We build industrial trucks and want a driverless reach truck for warehouses that still use manned ones between goods-in, racking and dispatch. First-year volume is 300, with a works cost aim of EUR 32,000 each.

1. Lift 1600 kg, rated at a 500 mm load centre, to 3 m. Lifting the full load all the way takes 30 s at most.
2. Take pallets up to 1200 mm wide off the floor, right up to the fork heels. Euro pallets (800 x 1200 x 144 mm, entered from the 800 mm side) are the most common.
3. Pick up a pallet standing 40 mm off line without driving up again.
4. Carry the load leaned back by at least 3°.
5. Ready to travel: no more than 1350 mm wide, 2550 mm long over the forks and 2500 mm high, for our customers' aisles and doors.
6. Truck mass without load: 2600 kg at most, for their goods lifts.
7. Travel at 1.3 m/s or more with full load on dry, level concrete, indoors, 5 to 40 °C.
8. Run 7 hours on a charge.
9. Use the existing 48 V docks. Their two sprung contacts lie one above the other, 94 mm apart, centred 400 mm above the floor, on the truck's right.
10. Accept forks to ISO 2328 class 2B, and our stock 10-inch screen (VESA 75).
11. Meet ISO 3691-4 for driverless trucks. People walk in the same aisles.
12. A fitter must be able to take out the battery and the drive without dismantling the mast.

Our shop cuts, bends, machines, welds, paints and assembles. Castings, forgings, mouldings, extrusions, gears, hydraulics and electronics come from regular suppliers.

# The design

## What the load does at full reach

A 1200 mm wide pallet can't pass between the legs, so the fork faces must come out past them. They end 3 mm ahead of the legs' front guards and 133 mm ahead of the load axle. The load centre is then 633 mm beyond that axle: 15.7 kN x 0.633 m = 9.9 kNm of overturning. This case sizes the ballast, the rollers and the tracks they run on.

With the mast in, the load centre lies 217 mm behind the axle. The drive wheel then carries its highest load, about 17.5 kN by estimate, and this sizes the steering.

## Choosing how to reach, lift and drive

| Choice | Taken | Rejected, and why |
|---|---|---|
| Reach | whole mast rolls 850 mm along the legs | scissor on a fixed mast: the load centre stands 1.52 m from the mast instead of 0.67, so 24 kNm instead of 10.6 |
| Lift | two-stage mast, chains doubling a 1470 mm stroke | single stage: rails about 3.5 m tall, against 2.5 m doors |
| Reach cylinder | two-stage telescopic | plain cylinder: 850 mm of stroke can't fit the 773 mm between pins with the mast in |
| Drive | one steered wheel, two sprung castors | two driven wheels: a second motor, gearbox and controller against the cost aim |
| Tail covers | vacuum-formed ABS | injection moulding: a tool of roughly EUR 100,000 adds over EUR 300 a truck in the first year, for each cover |

The legs leave a lane of 850 mm, so an 800 mm pallet can come in with 25 mm a side. Outside it, the wheel boxes and scanner pods bring the width to 1200 mm.

## Keeping the drive wheel on the floor

Four steel plates on the bulkhead weigh 428 kg together and act 1.2 m behind the load axle, giving 5 kNm. With them the truck restores an estimated 17 kNm, 1.7 times the overturning moment, and the drive wheel keeps about 3.7 kN. Without them almost nothing would be left for grip. The castors are soft, set to 0.6 kN each, so they don't lift the drive wheel.

## Legs and mast

Each leg is a 160 x 52 mast channel with 18 mm walls, backed by a 30 x 150 tube. Two combined bearings a side, 343 mm apart, run in it. At full reach the front one presses with about 35 kN, which means more than 800 MPa on the flange. That settles heavy rolled channel instead of bent plate.

Two 45 mm cylinders stand behind the mast rails and leave the middle free for chains and hoses. They lift twice the load and fork carriage plus the inner mast: 2 x (1600 + 300) + 180 = 3980 kg, or 39 kN and 123 bar. With the load 50 mm to one side, the busier chain carries about 12 kN of its 75.

## Forks that lean and shift

The tilt frame hangs on a 50 mm shaft, and a cylinder 395 mm lower pushes its foot. The fork frame slides 50 mm each way on the same shaft. One shaft does both jobs and keeps the load close to the mast.

The fork frame has two latch positions a side. Forks at the outer ones are 672 mm over their outer faces, too wide for a Euro pallet's openings. The inner ones bring this to 572 mm. The right fork's inner face then lies 186 mm from the fork frame's middle. So the side shift's rod is pinned to the frame 160 mm out, where its 42 mm eye ends at 181 mm and leaves 5 mm; pinned at 165 mm, it would touch the fork.

## What each axis needs and gets

| Axis | Needed | Available |
|---|---|---|
| Traction | 3800 kg: 0.75 kN rolling + 1.14 kN for 0.3 m/s², x 0.15 m = 284 Nm | 310 Nm rated |
| Steering at standstill | 0.6 x 17.5 kN x 110 mm / 4 = 290 Nm | 2.4 Nm x 50 x 5, about 490 Nm after losses |
| Reach | 2 % of 115 kN on the rollers = 2.3 kN | 11 kN pulling at 145 bar |
| Lift | 39 kN | 46 kN at 145 bar |
| Tilt | about 10.6 kNm | 18 kNm |
| Side shift | about 10 kN of friction | 21 kN pulling |

At 60 mm/s the lift cylinders take 11.5 l/min. A 6 cm³ pump gives that at about 1900 rpm. At 123 bar the oil carries 2.3 kW; with the pump's losses this takes about 3 kW from its 4 kW motor.

## Materials and processes at 300 a year

| Family | Material | Process, and what it asks |
|---|---|---|
| Chassis, carriages, mast plates | S355 | laser-cut and welded; bush seats bored after welding |
| Leg tracks, outer rails | S355 mast channel | sawn; each of one section throughout, cut back only beside the mast's top rollers; outer rails drilled |
| Ballast, skirt, tower, bridge | S235 | cut, bent or rolled; hand-reached edges broken |
| Ram and tilt pins, load axles | 42CrMo4 | turned |
| Ring gear; pinion | C45; 42CrMo4 | hobbed, the ring about its finished bore; the pinion's bore is ground after hardening |
| Cover, deck | ABS | vacuum-formed; draft, rounded edges, room to grow |
| Valve manifold | aluminium | milled on six faces, drilled |
| Charging block, slide pad | acetal | milled; cut |

No piece that we make needs a casting pattern. Forks, rolled inner rails, combined bearings, cylinders, gearbox, motors, battery, scanners and controllers are bought.

## Hoses and cables across three moving bodies

Five hoses and two cables reach the carriage in a drag chain of 60 mm bend radius, on a tray that reaches under the carriage floor. Four hoses and one network cable go on up the mast and over a pulley to the fork carriage. The traction motor turns with its wheel, so its leads hang free for the ±95° of steering. Other leads near the steering gear are clipped and run up the walls in trunking.

## Stopping for people

One scanner looks back and one forward from each leg. Safety edges line the tail and legs, and there are four stop buttons. They act through a two-channel safety controller, which cuts the drives and the supply of all valve coils. A stop therefore ends lowering too.

## Putting it together and getting at it

The reach carriage rolls into the legs from the front, then the bolted wheel boxes close the tracks. The outer mast is lowered between the carriage's cheeks and shimmed; the inner mast with the fork carriage follows from above. The battery slides out through a door in the left wall, and the drive unit slides out to the rear once cover and skirt are off. Neither job touches the mast.

## Check against the brief

| Target | Verdict |
|---|---|
| 1600 kg to 3 m | 3005 mm with empty forks; sag of tyres, chains and mast under load can use up the 5 mm to spare, so it is to be worked out, the lift stroke lengthened to cover it, and the height tested; stability 1.7 by estimate, to be tested |
| Lift within 30 s | met by calculation: 2940 mm at 120 mm/s = 24.5 s |
| 1200 mm pallets up to the heels | met at nominal sizes, with only 3 mm past the legs; welding tolerances can use that up, so they are to be added up and the reach lengthened to suit, and each truck checked |
| Euro pallets | met at nominal sizes, with the forks at the inner latches; their tips stand 21 mm out beyond the pallet. The right fork then has 5 mm beside the side shift's rod eye, and its fit is to be checked |
| 40 mm off line | met, 50 mm; a Euro pallet is taken ahead of the legs and centred before it comes in between them |
| Lean 3° | met, 4°, once the forks are about 365 mm up |
| Width, length, height | met: 1200, 2288, 2219 mm with the forks down and level; about 2325 long and 2280 high with them raised and leaned back |
| 2600 kg | about 2200 kg estimated; to be weighed |
| 1.3 m/s | met by calculation, 1.5 m/s; the heat of motors and drives at 40 °C is still to be calculated |
| 7 hours | not shown: 48 V x 125 Ah = 6 kWh allows 860 W on average, but full-load travel alone takes 0.75 kN x 1.5 m/s = 1.1 kW at the wheel; the duty cycle must be asked for and the battery sized to it |
| Dock, forks, screen | met: strips 94 mm apart at 400 mm, class 2B frame, VESA 75 |
| ISO 3691-4 | not shown: performance levels and scanner fields must be set first, then braking, detection and stability are to be tested |
| Battery and drive access | met: 115 x 440 mm battery through a 121 x 454 mm opening, 190 mm of wheel and gearbox through a 215 mm slot |
| EUR 32,000 | not costed, which must be done before release; one drive, formed covers and cut plate serve it |

Weak spots that stay open:

- Only the drive wheel brakes. Reached out, 0.6 x 3.7 kN slows 3.8 t by just 0.6 m/s². With a full Euro pallet at 3 m, the load's centre 100 mm further out and the braking itself, on a mass centred about 2 m up, each take some 1.1 kN more off that wheel and leave only 0.2 m/s², so the truck travels with the mast in. The safety controller is to enforce this by the reach encoder and to allow at most 0.3 m/s with the mast out (not in the model yet), which brakes to a stop in about 0.3² / (2 x 0.2) = 0.23 m, to be tested, but makes pick-ups slower. If the scanner fields can't cover that distance, the load wheels need brakes.
- A full-depth Euro pallet has its centre at 600 mm, which lowers the stability factor to about 1.5. The stability test must include it; if it fails, the ballast must grow.
- Roller pressure on the leg tracks is high for S355, so wear needs an endurance test. The bearing maker's limit must be had first; above it, the tracks need harder steel.
- Moving the forks between latch positions is handwork; whether one truck must switch pallet types unattended is a question for the buyer. If it must, the forks need a powered positioner.

design.py (build123d, millimetres) builds the pieces and their assembly, and ends with product, the parts list, where each made piece names the folder of its shop programs. Its other words: bodies: what moves as one, the first standing still; joins: how the copies of a body hold; joints: a tree, each at 0 in the pose drawn; stops: copies that meet at the end of a range; loops: pins that close a linkage; couples: gears, screws, belts and cables; followers: pushed along until they touch; rolls: how it runs on the floor; cables: drawn only; order: each copy with the way it comes from, and how far; show: about six seconds of the product at work; along: threaded on before the wire is fixed; carries: the load of its use; yearly: how many are made in a year; spec: the ratings, loads, sizes and flows of such a product; drives: what moves each axis; tools: tool points with their payload; unit: two parts of one bought reducer or screw. Part 1 of 6:

FILE: design.py
"""Driverless reach truck, 1600 kg to 3 m. The forks point along +y; y = 0 is the rear edge of the side walls."""
import functools
import math

from build123d import *


# ---------------------------------------------------------------- axes
STEER_Y, STEER_RANGE, LOAD_AXLE_Y = -70, 95, 1400  # steering axis
REACH_IN, REACH_OUT = 320, 530  # the mast stands 320 out of its 850, which bring the fork faces past the wheel boxes
LIFT_STROKE = 1470  # the chains double it: forks from 65 to 3005
TILT_Y, TILT_Z, TILT_DOWN, TILT_UP, SHIFT = 870, 620, 2, 4, 50
HEIGHT, WIDTH = 2219, 1200
EDGE_BREAK = 0.3  # on the long cut edges that a hand meets

# ---------------------------------------------------------------- chassis
HALF, WALL, WALL_FRONT, WALL_TOP = 517, 10, 342, 1395
INSIDE = HALF - WALL
BULKHEAD_Y, BULKHEAD = 130, 20
SHELF_Z, SHELF, WELL_D, WELL_SLOT, TONGUE_R, GEARBOX_NECK = 258, 25, 356, (-70, 145), 126, 120
STOOL_X, STOOL_W, STOOL_H, STOOL_REAR = 252, 40, 140, -195
TOP_Z, TOP_PLATE, LEDGE_HALF, LEDGE = 1322, 10, 300, 60
BRIDGE_Z, BRIDGE, BRIDGE_HALF, BRIDGE_Y, SHOULDER_Y = 1558, 8, 395, (62, 232), 149
POST_X, POST_Y = (105, 250), 150
BATTERY_HOLE, SHELF_HOLES, CLIP_AT = (-458, 862), [(300, -222), (300, 90), (-300, -222)], (0, -30)  # for cables
CABLE_CLIP, LEAD_CLIP, CLIP_BAND = (27, 20, 26, 6), (18, 12, 19, 5), 2.5  # bore, width, from ring to screw, thread
TRUNKING, TRUNKING_GAP, TRUNKING_END, BLIND = (40, 25, 1.5), 12, 40, 6  # its screws stand so far from the ends, in blind holes
TRUNKING_SLOT = (10, 4.5)
RISER_Y, RISER_Z, ROOF_WAY_Y, ROOF_WAY_X = 22, (500, 1260), 64, (-120, 400)  # trunking up both walls and under the top plate
WALL_CLIP_Z, CHARGE_CLIP, SKIRT_CLIP_Z, SKIRT_CLIPS = 380, (72, 620), 228, (2, 7, 12, -10.6)  # the skirt's by their angles on the crown
BULKHEAD_CLIPS = [(360, 470, 90), (-30, 730, 0), (-100, 882, -90), (100, 882, -90)]  # x, z and the way of the tab
SHELF_CLIPS, DRIVE_CLIPS = [(395, -196, 125), (-395, -196, 55)], [(40, 98, 90), (135, -205, -45), (245, -60, -90)]
DROP_AT, CONSOLE_HOLE = (-180, 178), (0, 105)  # where the tower's cables go down, behind the left post; and the console's
BEACON_X, BEACON_Y = 447, 180
BAY_Z, BAY_FRONT, BAY_FLOOR, BAY_PANEL = 790, 275, 10, 3  # battery bay
BAY_SCREWS = [(x, z) for x in (-420, 0, 420) for z in (BAY_Z + BAY_FLOOR / 2, TOP_Z - TOP_PLATE / 2)]
ISOLATOR_AT, ISOLATOR, ISOLATOR_KNOB, ISOLATOR_SCREWS = (81, 1110), 76, 40, [(-30, 0), (30, 0)]  # in the left wall
BATTERY, BATTERY_X, BATTERY_FOOT, BATTERY_HOOK = (800, 115, 440), 15, (38, 5), (25, 28)  # it slides out through the left wall
BAY_Y, RUNNER, RUNNER_X, RUNNER_Y, RUNNER_SCREWS = (BULKHEAD_Y + BULKHEAD, BAY_FRONT), (26, 5), (-505, 450), 36, (-470, 0, 420)
BATTERY_Y, BATTERY_Z, BATTERY_SCREW_X = sum(BAY_Y) / 2, BAY_Z + BAY_FLOOR + RUNNER[1], BATTERY_X - BATTERY[0] / 2 - 20
BATTERY_SCREWS = [(BATTERY_SCREW_X, BATTERY_Y + y) for y in (-RUNNER_Y, RUNNER_Y)]
DOOR_Z, DOOR_LAP = (BAY_Z + BAY_FLOOR + 2, 1256), 18
DOOR_SCREWS = [(y, z) for y in (BAY_Y[0] - 9, BAY_Y[1] + 9) for z in (DOOR_Z[0] + 10, sum(DOOR_Z) / 2, DOOR_Z[1] - 10)]
BALLAST, BALLASTS, BALLAST_Z = 25, 4, (220, 780)  # keeps the drive wheel gripping at full load and reach
BALLAST_SCREWS = [(x, z) for x in (-430, 430) for z in (340, 620)]
CHARGE_Y, CHARGE_Z, CHARGE, CHARGE_CORNER, CHARGE_CHAMFER = 198, 400, (200, 150, 25), 6, 3
CHARGE_SCREWS = [(y, z) for y in (-75, 75) for z in (-18, 18)]
STRIP, STRIP_Z, STRIP_SCREWS, STRIP_LEAD = (186, 30, 4), 47, (-70, 0, 70), -85
STUD, STUD_SLEEVE = 60, 40  # the strips' terminals
HATCH_AT, HATCH, HATCH_SCREWS, WALL_HOLE = (222, 610), (66, 44, 1.5), [(-26, 0), (26, 0)], (311, 205)

# ---------------------------------------------------------------- legs
LEG_Z, LEG_H, LEG_END, TUBE_W, TUBE_WALL = 125, 150, 1190, 30, 4
TRACK_X, TRACK_W, TRACK_H, TRACK_WALL, TRACK_REAR = INSIDE - TUBE_W, 52, 160, 18, -60  # the track's back lies at TRACK_X
LEG_IN, LEG_TOP, LEG_BOTTOM, TUBE_X = TRACK_X - TRACK_W, LEG_Z + LEG_H / 2, LEG_Z - LEG_H / 2, TRACK_X + TUBE_W / 2
TRACK_Z, TRACK_BOTTOM = LEG_TOP - TRACK_H / 2, LEG_TOP - TRACK_H
LEG_HOLES, LEG_HOLE, LEG_WAY_Z, FLANGE, FLANGE_OUT, EDGE_Y, EDGE_Z, EDGE_LEAD = (24, 42, 60), 12, 108, 20, 566, 122, 64, (100, 72)
CARRIER, CARRIER_Z, CARRIER_SCREWS = 2, (48, 100), [(y, 91) for y in (249, 656, 1063)]  # the strip that carries the leg's safety edge
FLANGE_X = (TUBE_X, 546)
FLANGE_SCREWS, FLANGE_DOWELS = [(x, LEG_Z + z) for x in FLANGE_X for z in (-53, 53)], [(x, 140) for x in FLANGE_X]
DOWEL_D, DOWEL_SLOT = 12, 14  # the outer dowel locates a wheel box; the inner one stands in a slot, and only keeps it from turning
BOX_Y, BOX_Z, BOX_CHEEK, BOX_CABLE_Y = (LEG_END + 2 * FLANGE, 1528), 222, 10, 1272
LOAD_WHEEL_D, LOAD_HUB_D, LOAD_WHEEL_W, LOAD_AXLE_D = 210, 170, 76, 35
WHEEL_SHIM, AXLE_FLANGE, AXLE_SCREWS = 2, (64, 6), [(-25, 0), (25, 0)]
BOX_IN, BOX_OUT = LEG_IN, LEG_IN + LOAD_WHEEL_W + 2 * (BOX_CHEEK + WHEEL_SHIM)  # tracks and boxes leave one flush lane of 850, for a Euro pallet of 800
FLARE, FLARE_ANGLE = (30, 6), 30  # the boxes' noses widen the lane's mouth to 880
FLARE_Y, FLARE_X = BOX_Y[1] - FLARE[0] * math.cos(math.radians(FLARE_ANGLE)), BOX_IN + FLARE[0] * math.sin(math.radians(FLARE_ANGLE))
LOAD_WHEEL_X, TYRE_GRIP, RING_GRIP = (BOX_IN + BOX_OUT) / 2, 0.2, 0.025  # interference of the tyres, and of the bearings' turning rings (N7)
POD_BACK, POD_Z, POD_REAR, POD_CORNER = 6, (58, 118, 191), 1252, 46  # scanner pod: guard, skirt's foot, roof
POD_SCREWS = [(1320, 92), (1447, 84)]
POD_STOP, POD_SCANNER, SCANNER_DROP = (563, 1295), (565, 1480), 25  # the scanner's head hangs in the slot between skirt and guard
SCANNER_SCREWS = [(-20, 0), (20, 0)]
CASTOR_X, CASTOR_Y, CASTOR_D, CASTOR_TRAIL = 356, -130, 100, 32  # the castors trail a drive with the forks last
CASTOR_W = 40
CASTOR_SCREWS = [(x, y) for x in (-55, 55) for y in (-40, 40)]

# ---------------------------------------------------------------- tail: (rear, corner radius, half width) about one crown
CROWN_Y, CROWN_ANGLE, SIDE_DRAFT = 925, 17.5, 3
OUTER, INNER, BUMPER = (-325, 170, 515), (-278, 150, 515.3), (-369, 165, 523)
COVER_Z, COVER_WALL, BAND, BAND_Z, PANEL_TOP = (331, 1220), 3.5, 2, 1160, 1177
RECESS_HALF, RECESS_FOOT, RECESS_CORNER, COVER_ROUND, COVER_COVE = 418, 466, 150, 16, 5
COVER_SCREW_BACK, COVER_SCREW_Z, BAND_SCREW = 20, (474, 796, 1118), (15.5, 1200)  # band screws: angle on the crown, height
SLEEVE_HOLE, FLOAT_HOLE, SLEEVE_FLANGE = 8.1, 12, 1  # steel sleeves take the screws' force off the plastic; cover and deck float 2 each way on them
LIGHT_BACK, LIGHT_Z = 44, (860, 1065)
SKIRT_Z, SKIRT, SKIRT_BAND_Z, SKIRT_BAND, SKIRT_SCREWS, SKIRT_HOLE, SKIRT_END = (88, 327), 10, 199, 12, (-14, 0, 14), 42, -4
SKIRT_END_SCREWS, SKIRT_BLOCK = [(back, z) for back in (14, 32) for z in (102, 122, 142)], (32, 64, 14)  # the blocks on the tracks' ends
HORN_ANGLE, HORN_Z, HORN_SCREWS = -9.1, 131, [(0, 32), (-1.3, -16), (1.3, -16)]  # angles on the crown, heights
BUMPER_PLATE, EDGE, REAR_SCANNER_Y, STRAP_X, STRAP_Y = 25, (15, 32), -328, 285, -325
DECK_SLOPE, DECK_WALL, DECK_CHAMFER, DECK_ROUND = 8.5, 3.6, 28, 14
DECK_SCREWS, DECK_STOPS = [(-237, -28), (237, -28)], [(-440, -62), (440, -62)]
DECK_BUTTONS, DECK_KEY = [(-372, -150), (-345, -105), (-385, -25)], (350, -62)
SCREEN_AT, SCREEN_TILT, SCREEN, STAND_HALF = (0, -76, 1424), 14, (270, 204, 26), 55
VESA = [(x, y) for x in (-37.5, 37.5) for y in (-37.5, 37.5)]  # VESA 75
STAND_SCREWS, RADIO_AT = [(-35, 65), (35, 65)], (112, 60)

# ---------------------------------------------------------------- tower
TOWER_Y, COLUMN, COLUMN_TOP, FOOT = 118, (120, 80, 6), 2021, 10
FOOT_SCREWS = [(x, TOWER_Y + y) for x in (-130, 130) for y in (-36, 36)]
HEAD_HALF, HEAD_Z, HEAD_REAR, HEAD_SHEET, HEAD_CABLE_Z = 72, (1814, 2080), -22, 4, 1930
HEAD_SCREWS = [(x, z) for x in (-38, 38) for z in (1840, 1990)]
HOOD_Z, HOOD_SCREWS, CAMERA_AT, CAMERA_TILT = 2030, [(0, 1950), (0, 1995)], (-68, 2004), 25
HOOD_FRONT, VISOR, VISOR_TILT = -92, (22, 3), 35
SPOT_AT, LAMP_AT, LAMP_SCREWS, CAMERA_PLUG = (-2, 1850), (50, 1962), (-48, 48), (-82, -36, 0)
LIDAR_Z, LIDAR_SPACERS = 2098, [(x, y) for x in (-52, 52) for y in (-42, 60)]
LIDAR_SCREWS, GUARD_POSTS, ROOF_X, ROOF_Y = [(-35, 0), (35, 0)], [(78, -46), (-78, 72)], (-90, 90), (-56, 90)

# ---------------------------------------------------------------- drive unit
WHEEL_D, WHEEL_HUB_D, WHEEL_W, WHEEL_PCD = 300, 230, 110, 95
LAY_X, GEARBOX_TOP, FIRST_STAGE, SECOND_STAGE = 90, 358, 4, 7
MODULE, RING_TEETH, PINION_TEETH, RING_GEAR, PINION_W, PINION_ANGLE, BACKLASH = 4, 90, 18, 25, 30, 30, 0.25
PINION_R, PINION_Z, PINION_BORE, KEYWAY = MODULE * (RING_TEETH + PINION_TEETH) / 2, 355, 25, (8, 15.8)
SLEW_BORE, SLEW_D, SLEW_IN_PCD, SLEW_OUT_PCD = 210, 320, 234, 295
SLEW_PILOT, MOTOR_PILOT, STEER_PILOT, PILOT_PLAY = 270, 110, 60, 0.05  # spigots centre the whole stack, so the mesh keeps its backlash all round
DRIVE_PLATE_Z, DRIVE_PLATE = SHELF_Z + SHELF + STOOL_H, 25
DRIVE_SCREWS = [(x, y) for x in (-STOOL_X, STOOL_X) for y in (-170, 105)]
MOTOR_Z, MOTOR_PCD, BRAKE_H, BRAKE_PCD, STEER_PCD, SWITCH_R = GEARBOX_TOP + RING_GEAR + 5, 188, 64, 132, 92, 168
TARGET_SCREW, SWITCH_GAP, SWITCH_L = 6, 1.5, 75  # the steering switches see the flat head of a cap screw in the ring gear
MOTOR_TOP, TERMINAL_TOP = MOTOR_Z + 302, MOTOR_Z + 217
STEER_GEAR, STEER_ROTOR_D, STEER_ROTOR_Z, STEER_SHAFT_D = 50, 40, (145, 205), 14  # the servo's 2.4 Nm give 490 at the steering axis, through 50:1 and 5:1

# ---------------------------------------------------------------- reach carriage
RAM_X, RAM_Z, RAM_REAR, RAM_FRONT, RAM_EYE, RAM_PORT = -225, 63, -228, 865, 74, 49
RAM_BARREL, RAM_STAGE, RAM_PISTON, RAM_STROKE = (70, 60, 50), (50, 40, 25), 40, (REACH_IN + REACH_OUT) / 2  # telescopic: tube, bore and rod of each stage
REACH_ROLLER, MAST_ROLLER = (123, 37, 56.7, 60, 16), (101.2, 28, 33.7, 50, 13)  # combined bearings: ring, its width, height from plate to web as set, weld pin, its length
REACH_ROLLERS, ROLLER_PLATE_Z, TAIL_Y, TAIL_TOP = (292, 635), (70, LEG_TOP - 5), 290, 203  # 343 apart, 820 MPa on the tracks
ROLLER_PLATE_HEEL = 65  # with the mast in, a castor at its solid stop swivels under this radius
FLOOR_Z, FLOOR_REAR, PLATE, CHEEK_X, CARRIAGE_REAR = 100, 470, 20, 334, 600
FLOOR_TOP, TRACK_PLAY = FLOOR_Z + PLATE, 0.3
ROLLER_PLATE_X, ROLLER_PLATE_FRONT = round(TRACK_X - TRACK_WALL - TRACK_PLAY - REACH_ROLLER[2] - PLATE, 1), REACH_ROLLERS[1] + 65
WASHER = 3
MAST_SCREW_Y, MAST_SCREW_Z = (662, 735), (240, 405)
MAST_SCREWS, MAST_DOWELS = [(y, z) for y in MAST_SCREW_Y for z in MAST_SCREW_Z], [(sum(MAST_SCREW_Y) / 2, z) for z in MAST_SCREW_Z]

# ---------------------------------------------------------------- mast
MAST_Y, RAIL_H, RAIL_WALL, OUTER_X, OUTER_W, INNER_X, INNER_W, INNER_WEB = 829, 130, 14, 312, 39, 240, 62, 12
MAST_REAR, MAST_FRONT = MAST_Y - RAIL_H / 2, MAST_Y + RAIL_H / 2
OUTER_TOP, INNER_Z, MAST_HEAD, SIDE_PLATE, DUCT = 2060, (122, 2068), 40, 15, (15, 30, 1.5)
DUCT_Y, DUCT_SCREWS, CAP_SCREWS = MAST_REAR + DUCT[1] / 2, range(768, 1800, 146), [(226, 810), (226, 860)]
DUCT_SPACER = (4.3, 7, DUCT[0] - DUCT[2])  # passes the duct's outer wall and clamps the inner one
RAIL_BAND, RAIL_BAND_SCREWS = ((728, 885), (1909, 1969), 3), [(743, z) for z in (1926, 1958)]
TOP_ROLLER_Z, LOW_ROLLER_Z, ROLLER_PAD = 2000, 175, (101, 106, 18)  # 355 apart at full lift, 800 MPa on the tracks
AXLE_PAD_SCREWS, STUB_SCREWS = ([(MAST_Y + y, centre + z) for y in (-35, 35) for z in (-35, 35)] for centre in (TOP_ROLLER_Z, LOW_ROLLER_Z))
AXLE_STOP_Z, RELIEF = TOP_ROLLER_Z - ROLLER_PAD[1] / 2 - 4, (8, 56)  # a rail's flanges are cut back so deep and so far beside its own roller
HEIGHT_SWITCH, HEIGHT_CAM, SWITCH_LEAD_Z = (MAST_Y + 26, 455), (50, 16, (232, 465)), 770  # both switches see the cam until the forks are at 500
HEIGHT_SWITCH_GAP = 1.2
HEIGHT_SWITCH_X = INNER_X + INNER_WEB / 2 + HEIGHT_CAM[0] + HEIGHT_SWITCH_GAP  # their faces
FOOT_TIE, FOOT_TIE_Z = 40, (126, 206)
FOOT_PLATE_TOP, LUG_Z, TIE_Z, TIE, LOWER_TIE_Y = 640, 1815, 1822, 40, 632
LOWER_TIE_Z = (470, FOOT_PLATE_TOP - 10)
LIFT_X, LIFT_Y, BARREL_D, BARREL_TOP, BARREL_TAB = 255, 730, 55, 1875, 45
BARREL_KEEPER, BARREL_KEEPER_SCREWS = 8, [(LIFT_X + x, LIFT_Y - 51) for x in (0, 28)]
CHAIN_X, SHEAVE_Y, SHEAVE_Z, CHAIN_R = 177, 685, 1995, 59
CHAIN_PITCH, CHAIN_DEPTH, CHAIN_W, CHAIN_LINKS, CHAIN_TAIL = 19.05, 18, 27.5, 97, 4  # leaf chain LH1234
SHEAVE_BEARING, SHEAVE_GROOVE, SHEAVE_FLANGE = (40, 80, 23), 30, (128, 4)  # 4208; ISO 4347 asks for 1.05 times the chain's width
SHEAVE_SEAT_X = CHAIN_X - SHEAVE_BEARING[2] / 2
SHEAVE_PLATE_X, HOSE_D, HOSE_PITCH = 198, 9, 12
HOSE_X = [-143 + HOSE_PITCH * k for k in range(5)]
HOSE_SLOT = (68, 20)  # passes the hoses' fittings through the top tie, whose front edge runs on unbroken to the chain anchor

# ---------------------------------------------------------------- fork carriage: ISO 2328 class 2B
CARRIAGE_X, CARRIAGE_ROLLERS = round(INNER_X - INNER_WEB / 2 - TRACK_PLAY - MAST_ROLLER[2] - PLATE, 1), (175, 545)
ANCHOR_Z, ANCHOR_PLATE, ANCHOR_L, ANCHOR_NUT, SPLIT_PIN_AT = 300, 40, 170, (14.8, 8), 8  # heights of nut and lock nut; the split pin, from the bolt's end
SHAFT_D, SHAFT_LEAD, SHAFT_GROOVE, BUSH_D, BUSH_GRIP, BUSH_FLANGE, EAR_TOP, EYE_X = 50, 2, (42, 10.4), 58, 0.08, 2, 41, 82
EAR_PLAY, EAR_BORE, EAR_LEAD = BUSH_FLANGE + 0.5, SHAFT_D + 0.05, 1
EAR_X, ANCHOR_FRONT, KEEPER_PLAY, HOOK_PLAY = CARRIAGE_X - EAR_PLAY - PLATE / 2, 850, 0.8, 0.8
TILT_PLATE_Y, TRUNNION_Y, TILT_RAM_Z, TILT_PIN_Y, TRUNNION_X = 890, 790, 225, 868, 40
FRAME_Y, FRAME, FRAME_HALF, FRAME_Z, ISO_LIP, BACKING = 958, 15, 385, (172, 579), 13, 25
SHIFT_RAM_Y, SHIFT_RAM_Z, SHIFT_PINS, SHIFT_RAM = FRAME_Y, 350, (-107, 160), (60, 50, 25)  # barrel, bore and rod; its eye leaves 5 beside the right fork at the inner latch
BALL_EYE, BALL_SHANK, BALL, BALL_COLLAR = (42, 13), 17, (16, 25), (20, 26, 3)  # that cylinder's eyes, with spherical plain bearings GE 16 to ISO 12240-1
BARREL_BALL, ROD_BALL = 24, 2 * FRAME  # widths over their collars
FRAME_FOOT, FRAME_WINDOW = LEG_IN - SHIFT - 5, 188  # half widths; the foot clears the legs at full side shift
SHIELD, SHIELD_HALF, SHIELD_Z, SHIELD_SPACER = 8, 175, (180, 520), 35  # over the side shift's cylinder, 2 behind the fork faces
SHIELD_SCREWS = [(x, z) for x in (-150, 150) for z in (SHIELD_Z[0] + 20, SHIELD_Z[1] - 20)]
KEEPER_SCREWS, PAD_SCREWS, PAD_Z, PAD_WEAR, SILL_Z = [(-25, 247), (25, 247)], (-120, 120), 204, 1, 232
PALLET_CAMERA, PALLET_CAMERA_SCREWS = (0, 448), (-45, 45)
FORK_X, FORK_W, FORK_T, FORK_Z, FORK_TOP, FORK_END, FORK_TIP, HEEL_R = 286, 100, 45, 20, 620, 2172, 2224, 30
HOOK_W, HOOK_Y, HOOK_H, HOOK_SEAT, LATCH_Y = 80, 33, 30, FRAME + 0.5, -8.5
NOSE_H, NOSE_CORNER, NOSE_SCREWS, NOSE_EYES, GROOVE, GROOVE_TOP = 32, 3, (-38, 38), (-16, 16), 6, 260
CONDUIT, CONDUIT_WALL, CONDUIT_TOP, TIP_BEVEL = 8, 1, GROOVE_TOP - 30, 30
SADDLE, SADDLE_Y, SADDLE_SCREWS = (56, 38, 3), 2112, [(0, -12), (0, 12)]
REST_HALF, REST_BAR, REST_CORNER, REST_Z, REST_RAIL_Z, SLAT_X = 455, (80, 10), 45, (435, 1000), 675, (-270, -90, 90, 270)
REST_RELIEF = (398, 25)  # the top bar is cut back where it passes the mast
REST_SCREWS = [(934, z) for z in (448, 480, 520)]

# ---------------------------------------------------------------- hydraulics and electrics
PACK_AT, PACK_SCREWS = (-372, -15), [(x, y) for x in (-45, 45) for y in (-123, 123)]
WORK_BAR, RELIEF_BAR = 145, 165
MANIFOLD, MANIFOLD_AT, STATIONS, FITTING = (230, 80, 70), (-165, 730), (-75, -25, 25, 75), 30  # reach, lift, side shift, tilt
VALVE_PORTS = {"P": (10.4, 0), "T": (-10.4, 0), "A": (0, -8.8), "B": (0, 8.7)}  # mounting face ISO 4401-03
VALVE_SCREWS, VALVE_PIN, VALVE = [(-15.5, -21.5), (15.5, -21.5), (-16.25, 19), (16.25, 19)], (16.25, 11.5), (46, 70, 42)
GALLERY_Y, GALLERY_Z, WAY_Z, PUMP_PORT_X = {"P": 10, "T": -10}, 13, {"A": 56, "B": 34}, -93
MANIFOLD_SCREWS = [(x, z) for x in (-107, 107) for z in (-28, 28)]
COMB, COMB_X, COMB_SCREWS, CARRIAGE_TIE_Z, BACK_TOP = 10, HOSE_X[2], [(48, 16), (68, 16)], 420, 440
TRAY_X, TRAY_Y, TRAY_TAIL, TRAY_NOTCH, TRAY_Z, TRAY = (-155, 318), (90, 608), (176, 0), 20, 44, 4
DRAG_X, DRAG_R, DRAG_END, DRAG_SCREWS = 240, 60, (104, 40, 22), [(-59, 0), (59, 0)]  # the drag chain to the mast, under the floor
DRAG_FIXED_Y, DRAG_MOVING_Y, DRAG_BEND_Y, TURN_Y, DROP_Y = 460, 355, 10, 485, 118
LANES = [(-72 - HOSE_PITCH * k, DRAG_X + HOSE_PITCH * (k - 3)) for k in range(7)]  # on the way out, and in the chain: tilt and side shift hoses, two cables, lift hose
REACH_HOSES, LIFT_HOSE_AT = (-200, -186), (LANES[6][1], 215)
FAN_AT, FAN_SCREWS = (330, 735), [(x, z) for x in (-41.25, 41.25) for z in (-41.25, 41.25)]
PANEL, PANEL_HALF, PANEL_Z = 8, 480, (905, 1262)
PANEL_SCREWS = [(x, z) for x in (-465, 465) for z in (920, 1247)]
UNITS = {  # centre x and z on the panel, width, height, depth
    "traction drive": (15, 1015, 160, 200, 70), "pump drive": (-165, 1015, 160, 200, 70), "steering drive": (170, 990, 110, 150, 50),
    "main contactor": (290, 975, 80, 90, 62), "charge contactor": (400, 975, 80, 90, 62), "fuse": (-375, 940, 120, 40, 36),
    "steering fuse": (168, 1110, 90, 30, 30), "control fuse": (420, 1085, 90, 30, 30), "charge fuse": (420, 1140, 90, 30, 30), "converter": (200, 1200, 170, 80, 45), "computer": (-20, 1195, 220, 110, 70),
    "safety controller": (-225, 1195, 130, 100, 75), "network switch": (-365, 1195, 90, 100, 60), "valve relay": (-300, 1105, 70, 56, 60),
    "precharge relay": (270, 1065, 60, 56, 50), "precharge resistor": (338, 1065, 66, 30, 30), "supply diode": (305, 1130, 100, 40, 36), "wake fuse": (420, 1195, 90, 30, 30)}
BOARD, BOARD_AT, BOARD_POST = (170, 90, 1.6), (-365, 1020), 10
BOARD_HOLES = [(x, y) for x in (-80, 0, 80) for y in (-40, 40)]
FLANGE_HOLES, REACH_ENCODER, LIFT_ENCODER = [(-42, 0), (42, 0)], (135, 105), (115, 745)
MAST_BOX, FORK_BOX, DOWN_SENSOR = (150, 560), (0, 296), (692, 560)
BOARD_PLUGS = [(x, -28) for x in (-66, -50, -34, -13, 12, 37, 62)]  # supply, CAN, enable loop and the four valves

X, Y, Z = Vector(1, 0, 0), Vector(0, 1, 0), Vector(0, 0, 1)
SIDES = (1, -1)  # right, left
CUT = Mode.SUBTRACT


# ================================================================ features
def outline(*corners):
    """A closed outline through corners (x, y) or (x, y, radius)."""
    with BuildSketch(mode=Mode.PRIVATE) as sketch:
        points = [c[:2] for c in corners]
        turn = sum(a[0] * b[1] - a[1] * b[0] for a, b in zip(points, points[1:] + points[:1]))
        Polygon(*(points if turn > 0 else points[::-1]), align=None)
        for c in corners:
            if len(c) == 3:
                fillet(sketch.vertices().sort_by_distance((c[0], c[1], 0))[0], c[2])
    return sketch.sketch


def rectangle(x, y, radius=0):
    return [(a, b, radius) if radius else (a, b) for a, b in ((x[0], y[0]), (x[1], y[0]), (x[1], y[1]), (x[0], y[1]))]


def mirrored(*corners):
    """The right half's corners, followed by the left half's."""
    return [*corners, *((-c[0], *c[1:]) for c in corners[::-1])]


def span(size, centre=0):
    return centre - size / 2, centre + size / 2


def circle_of(diameter, count, first=0, centre=(0, 0)):
    angles = [math.radians(first + 360 * k / count) for k in range(count)]
    return [(centre[0] + diameter / 2 * math.cos(a), centre[1] + diameter / 2 * math.sin(a)) for a in angles]


def plate(thickness, corners, mode=Mode.ADD, on=Plane.XY):
    extrude(on * outline(*corners), thickness, dir=on.z_dir, mode=mode)


def block(x, y, z, mode=Mode.ADD):
    with Locations(tuple((a + b) / 2 for a, b in (x, y, z))):
        Box(*(abs(b - a) for a, b in (x, y, z)), mode=mode)


def rod(diameter, start, along, length, mode=Mode.ADD):
    with Locations(Plane(start, z_dir=along)):
        Cylinder(diameter / 2, length, align=(Align.CENTER, Align.CENTER, Align.MIN), mode=mode)


def disc(diameter, low, high, mode=Mode.ADD, at=(0, 0)):
    rod(diameter, (*at, low), Z, high - low, mode)


def drill(diameter, points, along, depth):
    with Locations(*[Plane(p, z_dir=along) for p in points]):
        Cylinder(diameter / 2, depth, align=(Align.CENTER, Align.CENTER, Align.MIN), mode=CUT)


def pierce(diameter, points):
    """Holes right through a plate."""
    drill(diameter, [(*p, -100) for p in points], Z, 300)


def countersink(thread, points, along, sunk=0):
    """Seats for ISO 10642 heads, flush or so far sunk."""
    with Locations(*[Plane(p, z_dir=along) for p in points]):
        Cone(1.12 * thread + sunk, 0.5 * thread, 0.62 * thread + sunk, align=(Align.CENTER, Align.CENTER, Align.MIN), mode=CUT)


def turned(*profile, mode=Mode.ADD):
    """A profile of (diameter, z), revolved about z."""
    revolve(Plane.XZ * outline(*[(p[0] / 2, *p[1:]) for p in profile]), Axis.Z, mode=mode)


def stepped(*steps, lead=0.8):
    """A shaft of (diameter, length) steps from z = 0, with a lead-in at each end."""
    z, profile = 0, []
    for diameter, length in steps:
        profile += [(diameter, z), (diameter, z + length)]
        z += length
    first, last = steps[0][0], steps[-1][0]
    turned((0, 0), (first - 2 * lead, 0), (first, lead), *profile[1:-1], (last, z - lead), (last - 2 * lead, z), (0, z))


def folded(path, thickness, radius):
    """The section of a sheet whose middle follows the path, with bends of that inner radius."""
    points = [Vector(p) for p in path]
    ways = [(b - a).normalized() for a, b in zip(points, points[1:])]
    sides = []
    for side in SIDES:
        corners = []
        for point, before, after in zip(points, ways[:1] + ways, ways + ways[-1:]):
            turn = before.cross(after).Z
            p = point + Z.cross(before + after) * (side * thickness / 2 / (1 + before.dot(after)))
            corners.append((p.X, p.Y) if abs(turn) < 1e-9 else (p.X, p.Y, radius + thickness * (turn * side < 0)))
        sides.append(corners)
    return sides[0] + sides[1][::-1]


def channel(height, width, wall):
    """A channel with its back on y = 0."""
    return mirrored((height / 2, 0), (height / 2, width), (height / 2 - wall, width), (height / 2 - wall, wall))


def box_tube(width, height, wall, length):
    plate(length, rectangle(span(width), span(height), 2 * wall))
    plate(length, rectangle(span(width - 2 * wall), span(height - 2 * wall), wall), CUT)


def gear_outline(teeth):
    """Involute teeth of 20 degrees, the first on +x."""
    pitch, pressure = MODULE * teeth / 2, math.radians(20)
    base, root, tip = pitch * math.cos(pressure), pitch - 1.25 * MODULE, pitch + MODULE
    involute = lambda a: math.tan(a) - a
    half = lambda r: (math.pi * MODULE - 2 * BACKLASH) / (4 * pitch) + involute(pressure) - involute(math.acos(min(base / r, 1)))
    point = lambda r, a: (r * math.cos(a), r * math.sin(a))
    start, step, edges = max(base, root + MODULE / 3), 2 * math.pi / teeth, []
    gap, roll = (math.pi * MODULE / 4 - 1.25 * MODULE * math.tan(pressure) + BACKLASH / 2) / pitch, math.sqrt((root + 1.2) ** 2 - root ** 2)
    swing = math.atan(roll / root) - roll / pitch  # of the hob's corner
    for k in range(teeth):
        up, down = ([point(r, k * step + s * half(r)) for r in (start, (2 * start + tip) / 3, tip)] for s in (-1, 1))
        edges += [Edge.make_three_point_arc(*up), Edge.make_three_point_arc(up[2], point(tip, k * step), down[2]), Edge.make_three_point_arc(*down)]
        land = [point(root, (k + 0.5) * step + s * gap) for s in (-1, 0, 1)]
        edges.append(Edge.make_three_point_arc(*land))
        for s, middle, foot in ((1, k * step, land[0]), (-1, (k + 1) * step, land[2])):  # root fillets
            edges.append(Edge.make_three_point_arc(point(start, middle + s * half(start)), point(root + 1.2, middle + s * (step / 2 - gap - swing)), foot))
    return Face(Wire(edges))


# ================================================================ places
def level(z, x=0, y=0):
    return Pos(x, y, z)


def side(x):
    """A plate drawn in (y, z), from x toward +x."""
    return Plane.YZ.offset(x).location


def across(y):
    """A plate drawn in (x, z), from y toward -y."""
    return Plane.XZ.offset(-y).location


def side_pair(x, thickness):
    return [side(x), side(-x - thickness)]


def across_pair(y, thickness):
    return [across(y), Plane((0, y - thickness, 0), x_dir=-X, z_dir=Y).location]


def level_pair(z, thickness):
    return [Pos(0, 0, z), Pos(0, 0, z + thickness) * Rot(0, 180, 0)]


def seat(point, out):
    """A round piece at the point, its z pointing out."""
    return Plane(point, z_dir=out).location


def outward(x, y, z, way=1):
    """A round piece on each side, its z pointing away from the middle (or toward it)."""
    return [seat((s * x, y, z), X * s * way) for s in SIDES]


def crown(angle, rear, z):
    """The place on the tail's crown at that angle from the middle; z points out."""
    out = Vector(math.sin(math.radians(angle)), -math.cos(math.radians(angle)), 0)
    return Plane(Vector(0, CROWN_Y, z) + out * (CROWN_Y - rear), z_dir=out)


def flank(s, back, z, inset=0, shape=INNER):
    """The place on the tail's side, so far behind its front edge; z points out, x along the truck."""
    out = Vector(s * math.cos(math.radians(SIDE_DRAFT)), -math.sin(math.radians(SIDE_DRAFT)), 0)
    return Plane(Vector(s * shape[2], 0, z) - Z.cross(out) * s * back - out * inset, x_dir=Z.cross(out), z_dir=out)


STEER = Pos(0, STEER_Y, 0)
PINION_AT = circle_of(2 * PINION_R, 1, PINION_ANGLE, (0, STEER_Y))[0]
SWITCHES = [circle_of(2 * SWITCH_R, 1, -90 + s * STEER_RANGE, (0, STEER_Y))[0] for s in (*SIDES, 0)]  # both ends, and straight ahead
DECK = Plane((0, 0, TOP_Z + DECK_WALL / math.cos(math.radians(DECK_SLOPE))), x_dir=X, z_dir=Z.rotate(Axis.X, DECK_SLOPE))  # its top face
SCREEN_FACE = Plane(SCREEN_AT, x_dir=X, z_dir=(-Y).rotate(Axis.X, -SCREEN_TILT))
SLOPE = [Plane((s * BEACON_X, BEACON_Y, BRIDGE_Z + BRIDGE_HALF - BEACON_X), x_dir=Y, z_dir=(s, 0, 1)) for s in SIDES]
PANEL_FACE = across(BULKHEAD_Y - PANEL)
MANIFOLD_PLACE = across(BULKHEAD_Y) * Pos(*MANIFOLD_AT)
CHARGE_PLACE = side(HALF) * Pos(CHARGE_Y, CHARGE_Z)
COLUMN_REAR = TOWER_Y - COLUMN[1] / 2
BACKING_Y, TILT_FACE = FRAME_Y - FRAME - BACKING, TILT_PLATE_Y + PLATE
NOSE_Z = FORK_Z + FORK_T - NOSE_H / 2
LEAD_WAY = [(FRAME_Y + FORK_T / 2, GROOVE_TOP), (FRAME_Y + FORK_T / 2, NOSE_Z - GROOVE), (FORK_END, NOSE_Z - GROOVE)]  # the middle of a fork's groove
LEAD_WAY_R, CONDUIT_X = FORK_T + CONDUIT / 2, FORK_X - FORK_W / 2 + SADDLE[2] + CONDUIT / 2
HOSE_NOTCH = rectangle((REACH_HOSES[0] - 14, LANES[0][0] + 14), (DROP_Y - 9, BULKHEAD_Y + 20), 6)
CLIP = Plane(DECK.from_local_coords((*CLIP_AT, -DECK_WALL - TOP_PLATE)), x_dir=X, z_dir=-DECK.z_dir)  # under the top plate's ledge
DRAG_ENDS = [Pos(DRAG_X, DRAG_FIXED_Y, TRAY_Z + TRAY), Pos(DRAG_X, DRAG_MOVING_Y, TRAY_Z + TRAY + 2 * DRAG_R)]
RISE_Y, FALL_Y = SHEAVE_Y - CHAIN_R, SHEAVE_Y + CHAIN_R  # chains and hoses, before and after the sheaves


def unit_screws(name):
    """The two fixing holes of a panel unit, from its centre."""
    _, _, width, height, _ = UNITS[name]
    return [(s * (width / 2 - 6), s * (height / 2 - 12)) for s in SIDES]


def turned_to(x, y, degrees):
    return Pos(x, y) * Rot(0, 0, degrees)


def moved(points, by):
    return [(x + by[0], y + by[1]) for x, y in points]


PANEL_UNIT_SCREWS = [p for name, unit in UNITS.items() for p in moved(unit_screws(name), unit)]
WALL_FACES = [Plane((s * INSIDE, 0, 0), x_dir=Y, z_dir=-X * s).location for s in SIDES]  # inside; their own x runs forward
LEAD_CLIPS = {  # by what they are screwed to; a clip's ring lies along its own y, its tab toward x
    "Right wall": [Pos(0, y, z) * WALL_FACES[0] for y, z in ((RISER_Y, WALL_CLIP_Z), CHARGE_CLIP)], "Left wall": [Pos(0, RISER_Y, WALL_CLIP_Z) * WALL_FACES[1]],
    "Bulkhead": [across(BULKHEAD_Y) * turned_to(*p) for p in BULKHEAD_CLIPS], "Shelf": [level(SHELF_Z + SHELF) * turned_to(*p) for p in SHELF_CLIPS],
    "Drive plate": [level(DRIVE_PLATE_Z + DRIVE_PLATE) * turned_to(*p) for p in DRIVE_CLIPS],
    "Skirt": [Plane(p.origin, x_dir=Z, z_dir=-p.z_dir).location for p in (crown(a, OUTER[0] + SKIRT_BAND + SKIRT + 0.02, SKIRT_CLIP_Z) for a in SKIRT_CLIPS)]}
RISER_SCREWS = [(RISER_Y, z) for z in (RISER_Z[0] + TRUNKING_END, sum(RISER_Z) / 2, RISER_Z[1] - TRUNKING_END)]
ROOF_WAY_SCREWS = [(x, ROOF_WAY_Y) for x in (ROOF_WAY_X[0] + TRUNKING_END, sum(ROOF_WAY_X) / 2 + 60, ROOF_WAY_X[1] - TRUNKING_END)]


def clip_holes(holder, place=Location()):
    """Blind holes for the lead clips on a piece that stands at that place."""
    for clip in LEAD_CLIPS[holder]:
        tab = Plane(place.inverse() * clip * Pos(LEAD_CLIP[2], 0, 1))
        rod(LEAD_CLIP[3], tab.origin, -tab.z_dir, BLIND + 1.5, CUT)


# ================================================================ tail: cover, band, deck, skirt
def tail_edges(shape, inset, front):
    """The tail's outline from the left end to the right: side, corner, flat, crown, flat, corner, side."""
    rear, corner, half = shape
    way = lambda degrees: Vector(math.sin(math.radians(degrees)), -math.cos(math.radians(degrees)))
    first, last = way(CROWN_ANGLE), way(90 - SIDE_DRAFT)
    hub = Vector(0, CROWN_Y) + first * (CROWN_Y - rear - corner)
    flat = Z.cross(first) * ((half * last.X - corner - hub.dot(last)) / Z.cross(first).dot(last))
    r = corner - inset
    a, b, m, c = hub + first * r, hub + flat + first * r, hub + flat + (first + last).normalized() * r, hub + flat + last * r
    d = Vector(half, 0) - last * inset + Z.cross(last) * front
    left = lambda p: Vector(-p.X, p.Y)
    line, arc = Edge.make_line, Edge.make_three_point_arc
    return [line(left(d), left(c)), arc(left(c), left(m), left(b)), line(left(b), left(a)), arc(left(a), (0, rear + inset), a), line(a, b), arc(b, m, c), line(c, d)]


def tail_face(shape, inset, front):
    edges = tail_edges(shape, inset, front)
    return Face(Wire([*edges, Edge.make_line(edges[-1] @ 1, edges[0] @ 0)]))


def tail_strip(shape, inset, thickness, z, front=-2):
    """A strip that is rolled round the tail, between two heights."""
    outer, inner = tail_edges(shape, inset, front), tail_edges(shape, inset + thickness, front)
    ends = [Edge.make_line(outer[0] @ 0, inner[0] @ 0), Edge.make_line(outer[-1] @ 1, inner[-1] @ 1)]
    extrude(level(z[0]) * Face(Wire(outer + inner + ends)), z[1] - z[0], dir=Z)


def drill_into(diameter, places, depth):
    """Holes that enter square to each place."""
    for place in places:
        rod(diameter, place.origin + place.z_dir * 2, -place.z_dir, depth + 2, CUT)


COVER_SCREWS = [flank(s, COVER_SCREW_BACK, z) for s in SIDES for z in COVER_SCREW_Z]
BAND_SCREWS = [crown(s * BAND_SCREW[0], INNER[0] - BAND, BAND_SCREW[1]) for s in SIDES]
SKIRT_SEATS = [crown(a, OUTER[0] + SKIRT_BAND, SHELF_Z + SHELF / 2) for a in SKIRT_SCREWS]
HORN_SEATS = [crown(HORN_ANGLE + a, OUTER[0] + SKIRT_BAND, HORN_Z + z) for a, z in HORN_SCREWS]
SKIRT_END_SEATS = [flank(s, back, z, SKIRT_BAND, OUTER) for s in SIDES for back, z in SKIRT_END_SCREWS]


def creases(part):
    """The edges at which the cover's faces meet at more than 20 degrees, below its band."""
    pairs = [(edge, [face.normal_at(edge @ 0.5) for face in part.faces() if edge in face.edges()]) for edge in part.edges()]
    return [edge for edge, (a, b) in pairs if a.get_angle(b) > 20 and (edge @ 0.5).Y < 0 and COVER_Z[0] < (edge @ 0.5).Z < BAND_Z]


@functools.cache
def cover_body(inset, front):
    """The cover as a solid: a crowned panel inside a raised, U-shaped rim. With an inset, the room under its skin."""
    low, high, slant = COVER_Z[0] - 40, COVER_Z[1] + 40, inset * math.sqrt(2)
    with BuildPart() as rim:
        extrude(level(low) * tail_face(OUTER, inset, front - 10), high - low, dir=Z)
        with BuildPart(mode=Mode.INTERSECT):  # the shoulders fall at 45 degrees from the band
            foot = level(BAND_Z - 70) * tail_face(INNER, slant - 68, front + 100)
            extrude(foot, 80, dir=Z, taper=45)
            extrude(foot, BAND_Z - 70 - low, dir=-Z)
        mouth = mirrored((RECESS_HALF + slant, RECESS_FOOT - slant, RECESS_CORNER + slant), (RECESS_HALF + 31 + slant, 1400))
        extrude(Plane((0, OUTER[0] - 10, 0), x_dir=-X, z_dir=Y) * outline(*mouth), 140, taper=45, mode=CUT)
        fillet([e for e in creases(rim.part) if (e @ 0.5).Y < OUTER[0] + 120 or abs((e @ 0.5).X) > RECESS_HALF], COVER_ROUND - inset)
    with BuildPart() as body:
        y, z = INNER[0] - 8 + inset, PANEL_TOP - 14 - inset * math.tan(math.radians(15))  # the panel's own crown ends in a lip under the band
        revolve(Plane.YZ * outline((y, 400), (y + 30, 400), (y + 30, z + 30 * math.sqrt(3)), (y, z, COVER_ROUND - inset)), Axis((0, 710, 0), Z), 21)
        mirror(about=Plane.YZ)
        extrude(level(low) * tail_face(INNER, inset, front), high - low, dir=Z)
        add(rim.part)
        fillet(creases(body.part), COVER_COVE + inset)
    return body.part


def make_cover():
    with BuildPart() as cover:
        add(cover_body(0, 30))
        add(cover_body(COVER_WALL, 50), mode=CUT)
        block(span(1100), (-400, -2), COVER_Z, Mode.INTERSECT)
        drill_into(FLOAT_HOLE, COVER_SCREWS + BAND_SCREWS, 10)
        drill_into(7, [flank(s, LIGHT_BACK + 3, LIGHT_Z[0] + 20) for s in SIDES], 10)  # leads of the side lights
    return cover.part


def make_band():
    with BuildPart() as band:
        tail_strip(INNER, -BAND, BAND, (BAND_Z, COVER_Z[1]))
        plate(100, mirrored((386, BAND_Z - 4), (330, PANEL_TOP)), CUT, Plane.XZ.offset(200))  # over the panel
        with BuildPart(mode=CUT):  # it tapers along the sides
            square = Plane((INNER[2], 0, 0), x_dir=Y.rotate(Axis.Z, -20), z_dir=X.rotate(Axis.Z, -20))
            plate(120, [(-180, BAND_Z), (5, BAND_Z - 10), (5, COVER_Z[1] - 4)], on=square.offset(-60))
            mirror(about=Plane.YZ)
        drill_into(FLOAT_HOLE, BAND_SCREWS, 10)
    return band.part

@functools.cache
def deck_body(inset, front):
    with BuildPart() as body:
        extrude(level(COVER_Z[1] - 20) * tail_face(INNER, inset - BAND - 0.7, front), 160, dir=Z, taper=SIDE_DRAFT)
        split(bisect_by=DECK.offset(-inset), keep=Keep.BOTTOM)
        chamfer(body.faces().sort_by(Axis.Z)[-1].edges().sort_by(Axis.Y)[:-1], DECK_CHAMFER - 0.55 * inset)
        bevel = [f for f in body.faces() if 0.4 < f.normal_at().Z < 0.9]
        fillet([e for f in bevel for e in f.edges() if sum(e in g.edges() for g in bevel) == 1 and (e @ 0.5).Y < 30], DECK_ROUND - inset)
    return body.part


def make_deck():
    with BuildPart() as deck:
        add(deck_body(0, 60))
        add(deck_body(DECK_WALL, 70), mode=CUT)
        block(span(1100), (-400, -2), (COVER_Z[1] + 1, 1400), Mode.INTERSECT)
        for diameter, points in ((FLOAT_HOLE, DECK_SCREWS), (22.3, [*DECK_STOPS, DECK_KEY]), (16.2, DECK_BUTTONS)):
            drill(diameter, [DECK.from_local_coords((*p, 2)) for p in points], -DECK.z_dir, 8)
    return deck.part


def make_deck_seal():
    """Foam tape on the cover's rim; the deck presses it by a third."""
    with BuildPart() as seal:
        tail_strip(INNER, 0.3 - BAND, 5, (COVER_Z[1], COVER_Z[1] + 1.5))
    return seal.part


def make_skirt():
    with BuildPart() as skirt:
        tail_strip(OUTER, SKIRT_BAND, SKIRT, SKIRT_Z, SKIRT_END)
        for left, right, height in ((-90, 90, 102), (-145, 222, 62)):  # the scanner's slot, and the wider one at its foot
            plate(height, [(0, CROWN_Y), (left, -400), (right, -400)], CUT, Plane.XY.offset(SKIRT_Z[0]))
        drill_into(13.5, SKIRT_SEATS[::2], 15)
        drill_into(SKIRT_HOLE, SKIRT_SEATS[1:2], 15)  # the middle hole goes right through
        drill_into(5.5, HORN_SEATS + SKIRT_END_SEATS, 15)
        clip_holes("Skirt")
    return skirt.part


def make_skirt_band(edge=EDGE_BREAK):
    with BuildPart() as band:
        tail_strip(OUTER, 0, SKIRT_BAND, (SKIRT_BAND_Z, SKIRT_Z[1]))
        if edge:  # the inner edges are welded
            rims = [Wire(tail_edges(OUTER, 0, -2)).moved(level(z)) for z in (SKIRT_BAND_Z, SKIRT_Z[1])]
            chamfer([e for e in band.edges() if any(rim.distance_to(e @ 0.5) < edge for rim in rims)], edge)
        drill_into(SKIRT_HOLE, [p.offset(SKIRT_BAND) for p in SKIRT_SEATS], 20)
    return band.part


def make_skirt_block():
    """Welded behind a leg's track; the skirt's end is screwed to it."""
    width, height, thickness = SKIRT_BLOCK
    middle = [sum(values) / len(values) for values in zip(*SKIRT_END_SCREWS)]
    with BuildPart() as pad:
        block(span(width), span(height), (0, thickness))
        pierce(5, moved(SKIRT_END_SCREWS, [-v for v in middle]))
    return pad.part


def make_bumper_plate(edge=EDGE_BREAK):
    with BuildPart() as bumper:
        extrude(tail_face(BUMPER, 0, SKIRT_END), BUMPER_PLATE, dir=Z)
        extrude(tail_face(OUTER, SKIRT_BAND + SKIRT, 10), BUMPER_PLATE, dir=Z, mode=CUT)
        if edge:
            chamfer([e for face in bumper.faces().filter_by(Plane.XY) for e in face.edges()], edge)
        pierce(5.5, moved(SCANNER_SCREWS, (0, REAR_SCANNER_Y)))
    return bumper.part


def make_rear_edge():
    """Safety edge: two rubber beads on a back strip."""
    with BuildPart() as edge:
        tail_strip(BUMPER, -EDGE[0] + 4, EDGE[0] - 4, (0, EDGE[1]), SKIRT_END)
        for low in (3, EDGE[1] / 2 + 2):
            tail_strip(BUMPER, -EDGE[0], 6, (low, low + 11), SKIRT_END)
        for s in SIDES:  # end caps
            block((s * BUMPER[2], s * (BUMPER[2] + EDGE[0] + 2)), (SKIRT_END - 4, 28), (0, EDGE[1]))
    return edge.part


def make_leg_edge():
    with BuildPart() as edge:
        depth, height = EDGE
        plate(LEG_END - 125, [(0, -height / 2), (depth, -height / 2, 6), (depth, -1, 4), (depth - 5, 0), (depth, 1, 4), (depth, height / 2, 6), (0, height / 2)])
        plate(48, rectangle((0, depth + 3), span(height + 2), 2))  # end cap with the lead
    return edge.part


def make_edge_carrier():
    with BuildPart() as carrier:
        plate(CARRIER, rectangle((EDGE_Y, LEG_END - 3), CARRIER_Z, 2))
        pierce(4.5, CARRIER_SCREWS)
    return carrier.part


def make_scanner_guard():
    with BuildPart() as guard:
        plate(42, folded(mirrored((88, -310.5), (88, -362)), 4, 4))
        block(span(70), (-375, -355), (26, 42), CUT)
    return guard.part


def make_scanner_roof():
    with BuildPart() as roof:
        plate(4, mirrored((68, -305), (68, -368, 8)))
    return roof.part


# ================================================================ chassis
def side_wall():
    plate(WALL, [(76, 165), (WALL_FRONT, 165, 12), (WALL_FRONT, WALL_TOP), (SHOULDER_Y, WALL_TOP), (0, TOP_Z + 3), (0, LEG_TOP - 15), (76, LEG_TOP - 15)])
    pierce(38, [(297, 1362)])  # lifting eye
    pierce(10, [WALL_HOLE])


def make_left_wall():
    with BuildPart() as wall:
        side_wall()
        plate(WALL, rectangle((BAY_Y[0] + 2, BAY_Y[1] - 2), DOOR_Z, 4), CUT)
        pierce(5, DOOR_SCREWS)
        pierce(ISOLATOR_KNOB + 2, [ISOLATOR_AT])
        pierce(5.5, moved(ISOLATOR_SCREWS, ISOLATOR_AT))
        drill(4, [(*p, WALL) for p in RISER_SCREWS], -Z, BLIND)
        clip_holes("Left wall", side(-HALF))
    return wall.part


def make_battery_door():
    with BuildPart() as door:
        plate(BAY_PANEL, rectangle((BAY_Y[0] - DOOR_LAP, BAY_Y[1] + DOOR_LAP), (DOOR_Z[0] - DOOR_LAP, DOOR_Z[1] + DOOR_LAP), 6))
        pierce(5.5, DOOR_SCREWS)
    return door.part


def make_right_wall():
    with BuildPart() as wall:
        side_wall()
        pierce(6, moved(CHARGE_SCREWS, (CHARGE_Y, CHARGE_Z)))
        pierce(14, [(CHARGE_Y + STRIP_LEAD, CHARGE_Z + s * STRIP_Z) for s in SIDES])
        pierce(4, moved(HATCH_SCREWS, HATCH_AT))
        drill(4, [(*p, 0) for p in RISER_SCREWS], Z, BLIND)
        clip_holes("Right wall", side(INSIDE))
    return wall.part


def make_hatch():
    with BuildPart() as hatch:
        plate(HATCH[2], rectangle(span(HATCH[0]), span(HATCH[1]), 3))
        pierce(4.5, HATCH_SCREWS)
    return hatch.part


def make_bulkhead():
    with BuildPart() as bulkhead:
        plate(BULKHEAD, mirrored((LEG_IN - 2, LEG_TOP + 12), (LEG_IN - 2, LEG_TOP), (INSIDE, LEG_TOP), (INSIDE, TOP_Z - TOP_PLATE)))
        plate(BULKHEAD, rectangle(span(110, DROP_AT[0]), (1266, 1292), 10), CUT)  # tower and console cables
        pierce(70, [BATTERY_HOLE])
        pierce(86, [FAN_AT])
        pierce(16, BALLAST_SCREWS)
        pierce(8, PANEL_SCREWS)
        pierce(6, moved(MANIFOLD_SCREWS, MANIFOLD_AT))
        pierce(4, moved(FAN_SCREWS, FAN_AT))
        clip_holes("Bulkhead", across(BULKHEAD_Y + BULKHEAD))
    return bulkhead.part


def make_shelf():
    with BuildPart() as shelf:
        extrude(tail_face(OUTER, SKIRT_BAND + SKIRT, 10), SHELF, dir=Z)
        plate(SHELF, rectangle(span(2 * INSIDE), (0, BULKHEAD_Y)))
        with BuildSketch():  # the wheel's well; its tongue stops the gearbox 3 degrees past the range
            flank_line = [Vector(reach, GEARBOX_NECK / 2).rotate(Axis.Z, STEER_RANGE + 3) for reach in (0, WELL_D)]
            tongue = [(p.X, p.Y) for p in flank_line] + [(-WELL_D, 0)] + [(p.X, -p.Y) for p in flank_line[::-1]]
            with Locations((0, STEER_Y)):
                Circle(WELL_D / 2)
                add(outline(*tongue), mode=CUT)
                Circle(TONGUE_R)
        extrude(amount=SHELF, mode=CUT)
        block(WELL_SLOT, (-400, STEER_Y), (0, SHELF), CUT)  # the drive unit slides out to the rear
        pierce(10, [p for s in SIDES for p in moved(CASTOR_SCREWS, (s * CASTOR_X, CASTOR_Y))])
        pierce(8, moved(PACK_SCREWS, PACK_AT))
        pierce(5, moved(FLANGE_HOLES, REACH_ENCODER))
        pierce(28, SHELF_HOLES)
        clip_holes("Shelf", level(SHELF_Z))
        for s in SIDES:
            plate(SHELF, rectangle((s * (TUBE_X - 18), s * HALF), span(28, LEG_HOLES[1]), 8), CUT)  # the legs' cables
        plate(SHELF, HOSE_NOTCH, CUT)
        for place in SKIRT_SEATS[::2]:
            rod(12, place.offset(-SKIRT + 1).origin - Z * SHELF_Z, -place.z_dir, 28, CUT)
    return shelf.part


def make_stool():
    with BuildPart() as stool:
        plate(BULKHEAD_Y - STOOL_REAR, rectangle(span(STOOL_W), span(STOOL_H)))
        drill(16, [(0, STOOL_H / 2, y - STOOL_REAR) for _, y in DRIVE_SCREWS[:2]], -Y, 33)
    return stool.part


def make_ram_anchor():
    with BuildPart() as anchor:
        plate(PLATE, [(RAM_REAR - 28, RAM_Z - 28, 20), (RAM_REAR + 40, RAM_Z - 28, 20), (RAM_REAR + 48, SHELF_Z), (RAM_REAR - 28, SHELF_Z)])
        pierce(25, [(RAM_REAR, RAM_Z)])
    return anchor.part


def make_top_plate():
    """Flat between the walls, with a ledge bent down for the deck."""
    middle = TOP_Z - TOP_PLATE / 2
    kink = TOP_PLATE / 2 * math.tan(math.radians(DECK_SLOPE / 2))
    ledge = (kink - LEDGE * math.cos(math.radians(DECK_SLOPE)), middle - LEDGE * math.sin(math.radians(DECK_SLOPE)))
    with BuildPart() as top:
        plate(2 * LEDGE_HALF, folded([(60, middle), (kink, middle), ledge], TOP_PLATE, 15), on=Plane.YZ.offset(-LEDGE_HALF))
        block(span(2 * INSIDE), (8, BAY_FRONT), (TOP_Z - TOP_PLATE, TOP_Z))
        drill(6, [DECK.from_local_coords((*p, 0)) for p in DECK_SCREWS + moved([CLIP_AT], (CABLE_CLIP[2], 0))], -DECK.z_dir, 20)
        drill(6, [(*p, TOP_Z) for p in STAND_SCREWS], -Z, TOP_PLATE)
        drill(5, [(*p, TOP_Z) for p in moved(FLANGE_HOLES, RADIO_AT)], -Z, TOP_PLATE)
        drill(36, [(*p, TOP_Z) for p in (DROP_AT, CONSOLE_HOLE)], -Z, TOP_PLATE)
        drill(5, [(x, BAY_FRONT, z) for x, z in BAY_SCREWS[1::2]], -Y, 13)
        drill(4, [(*p, TOP_Z - TOP_PLATE) for p in ROOF_WAY_SCREWS], Z, BLIND)
    return top.part
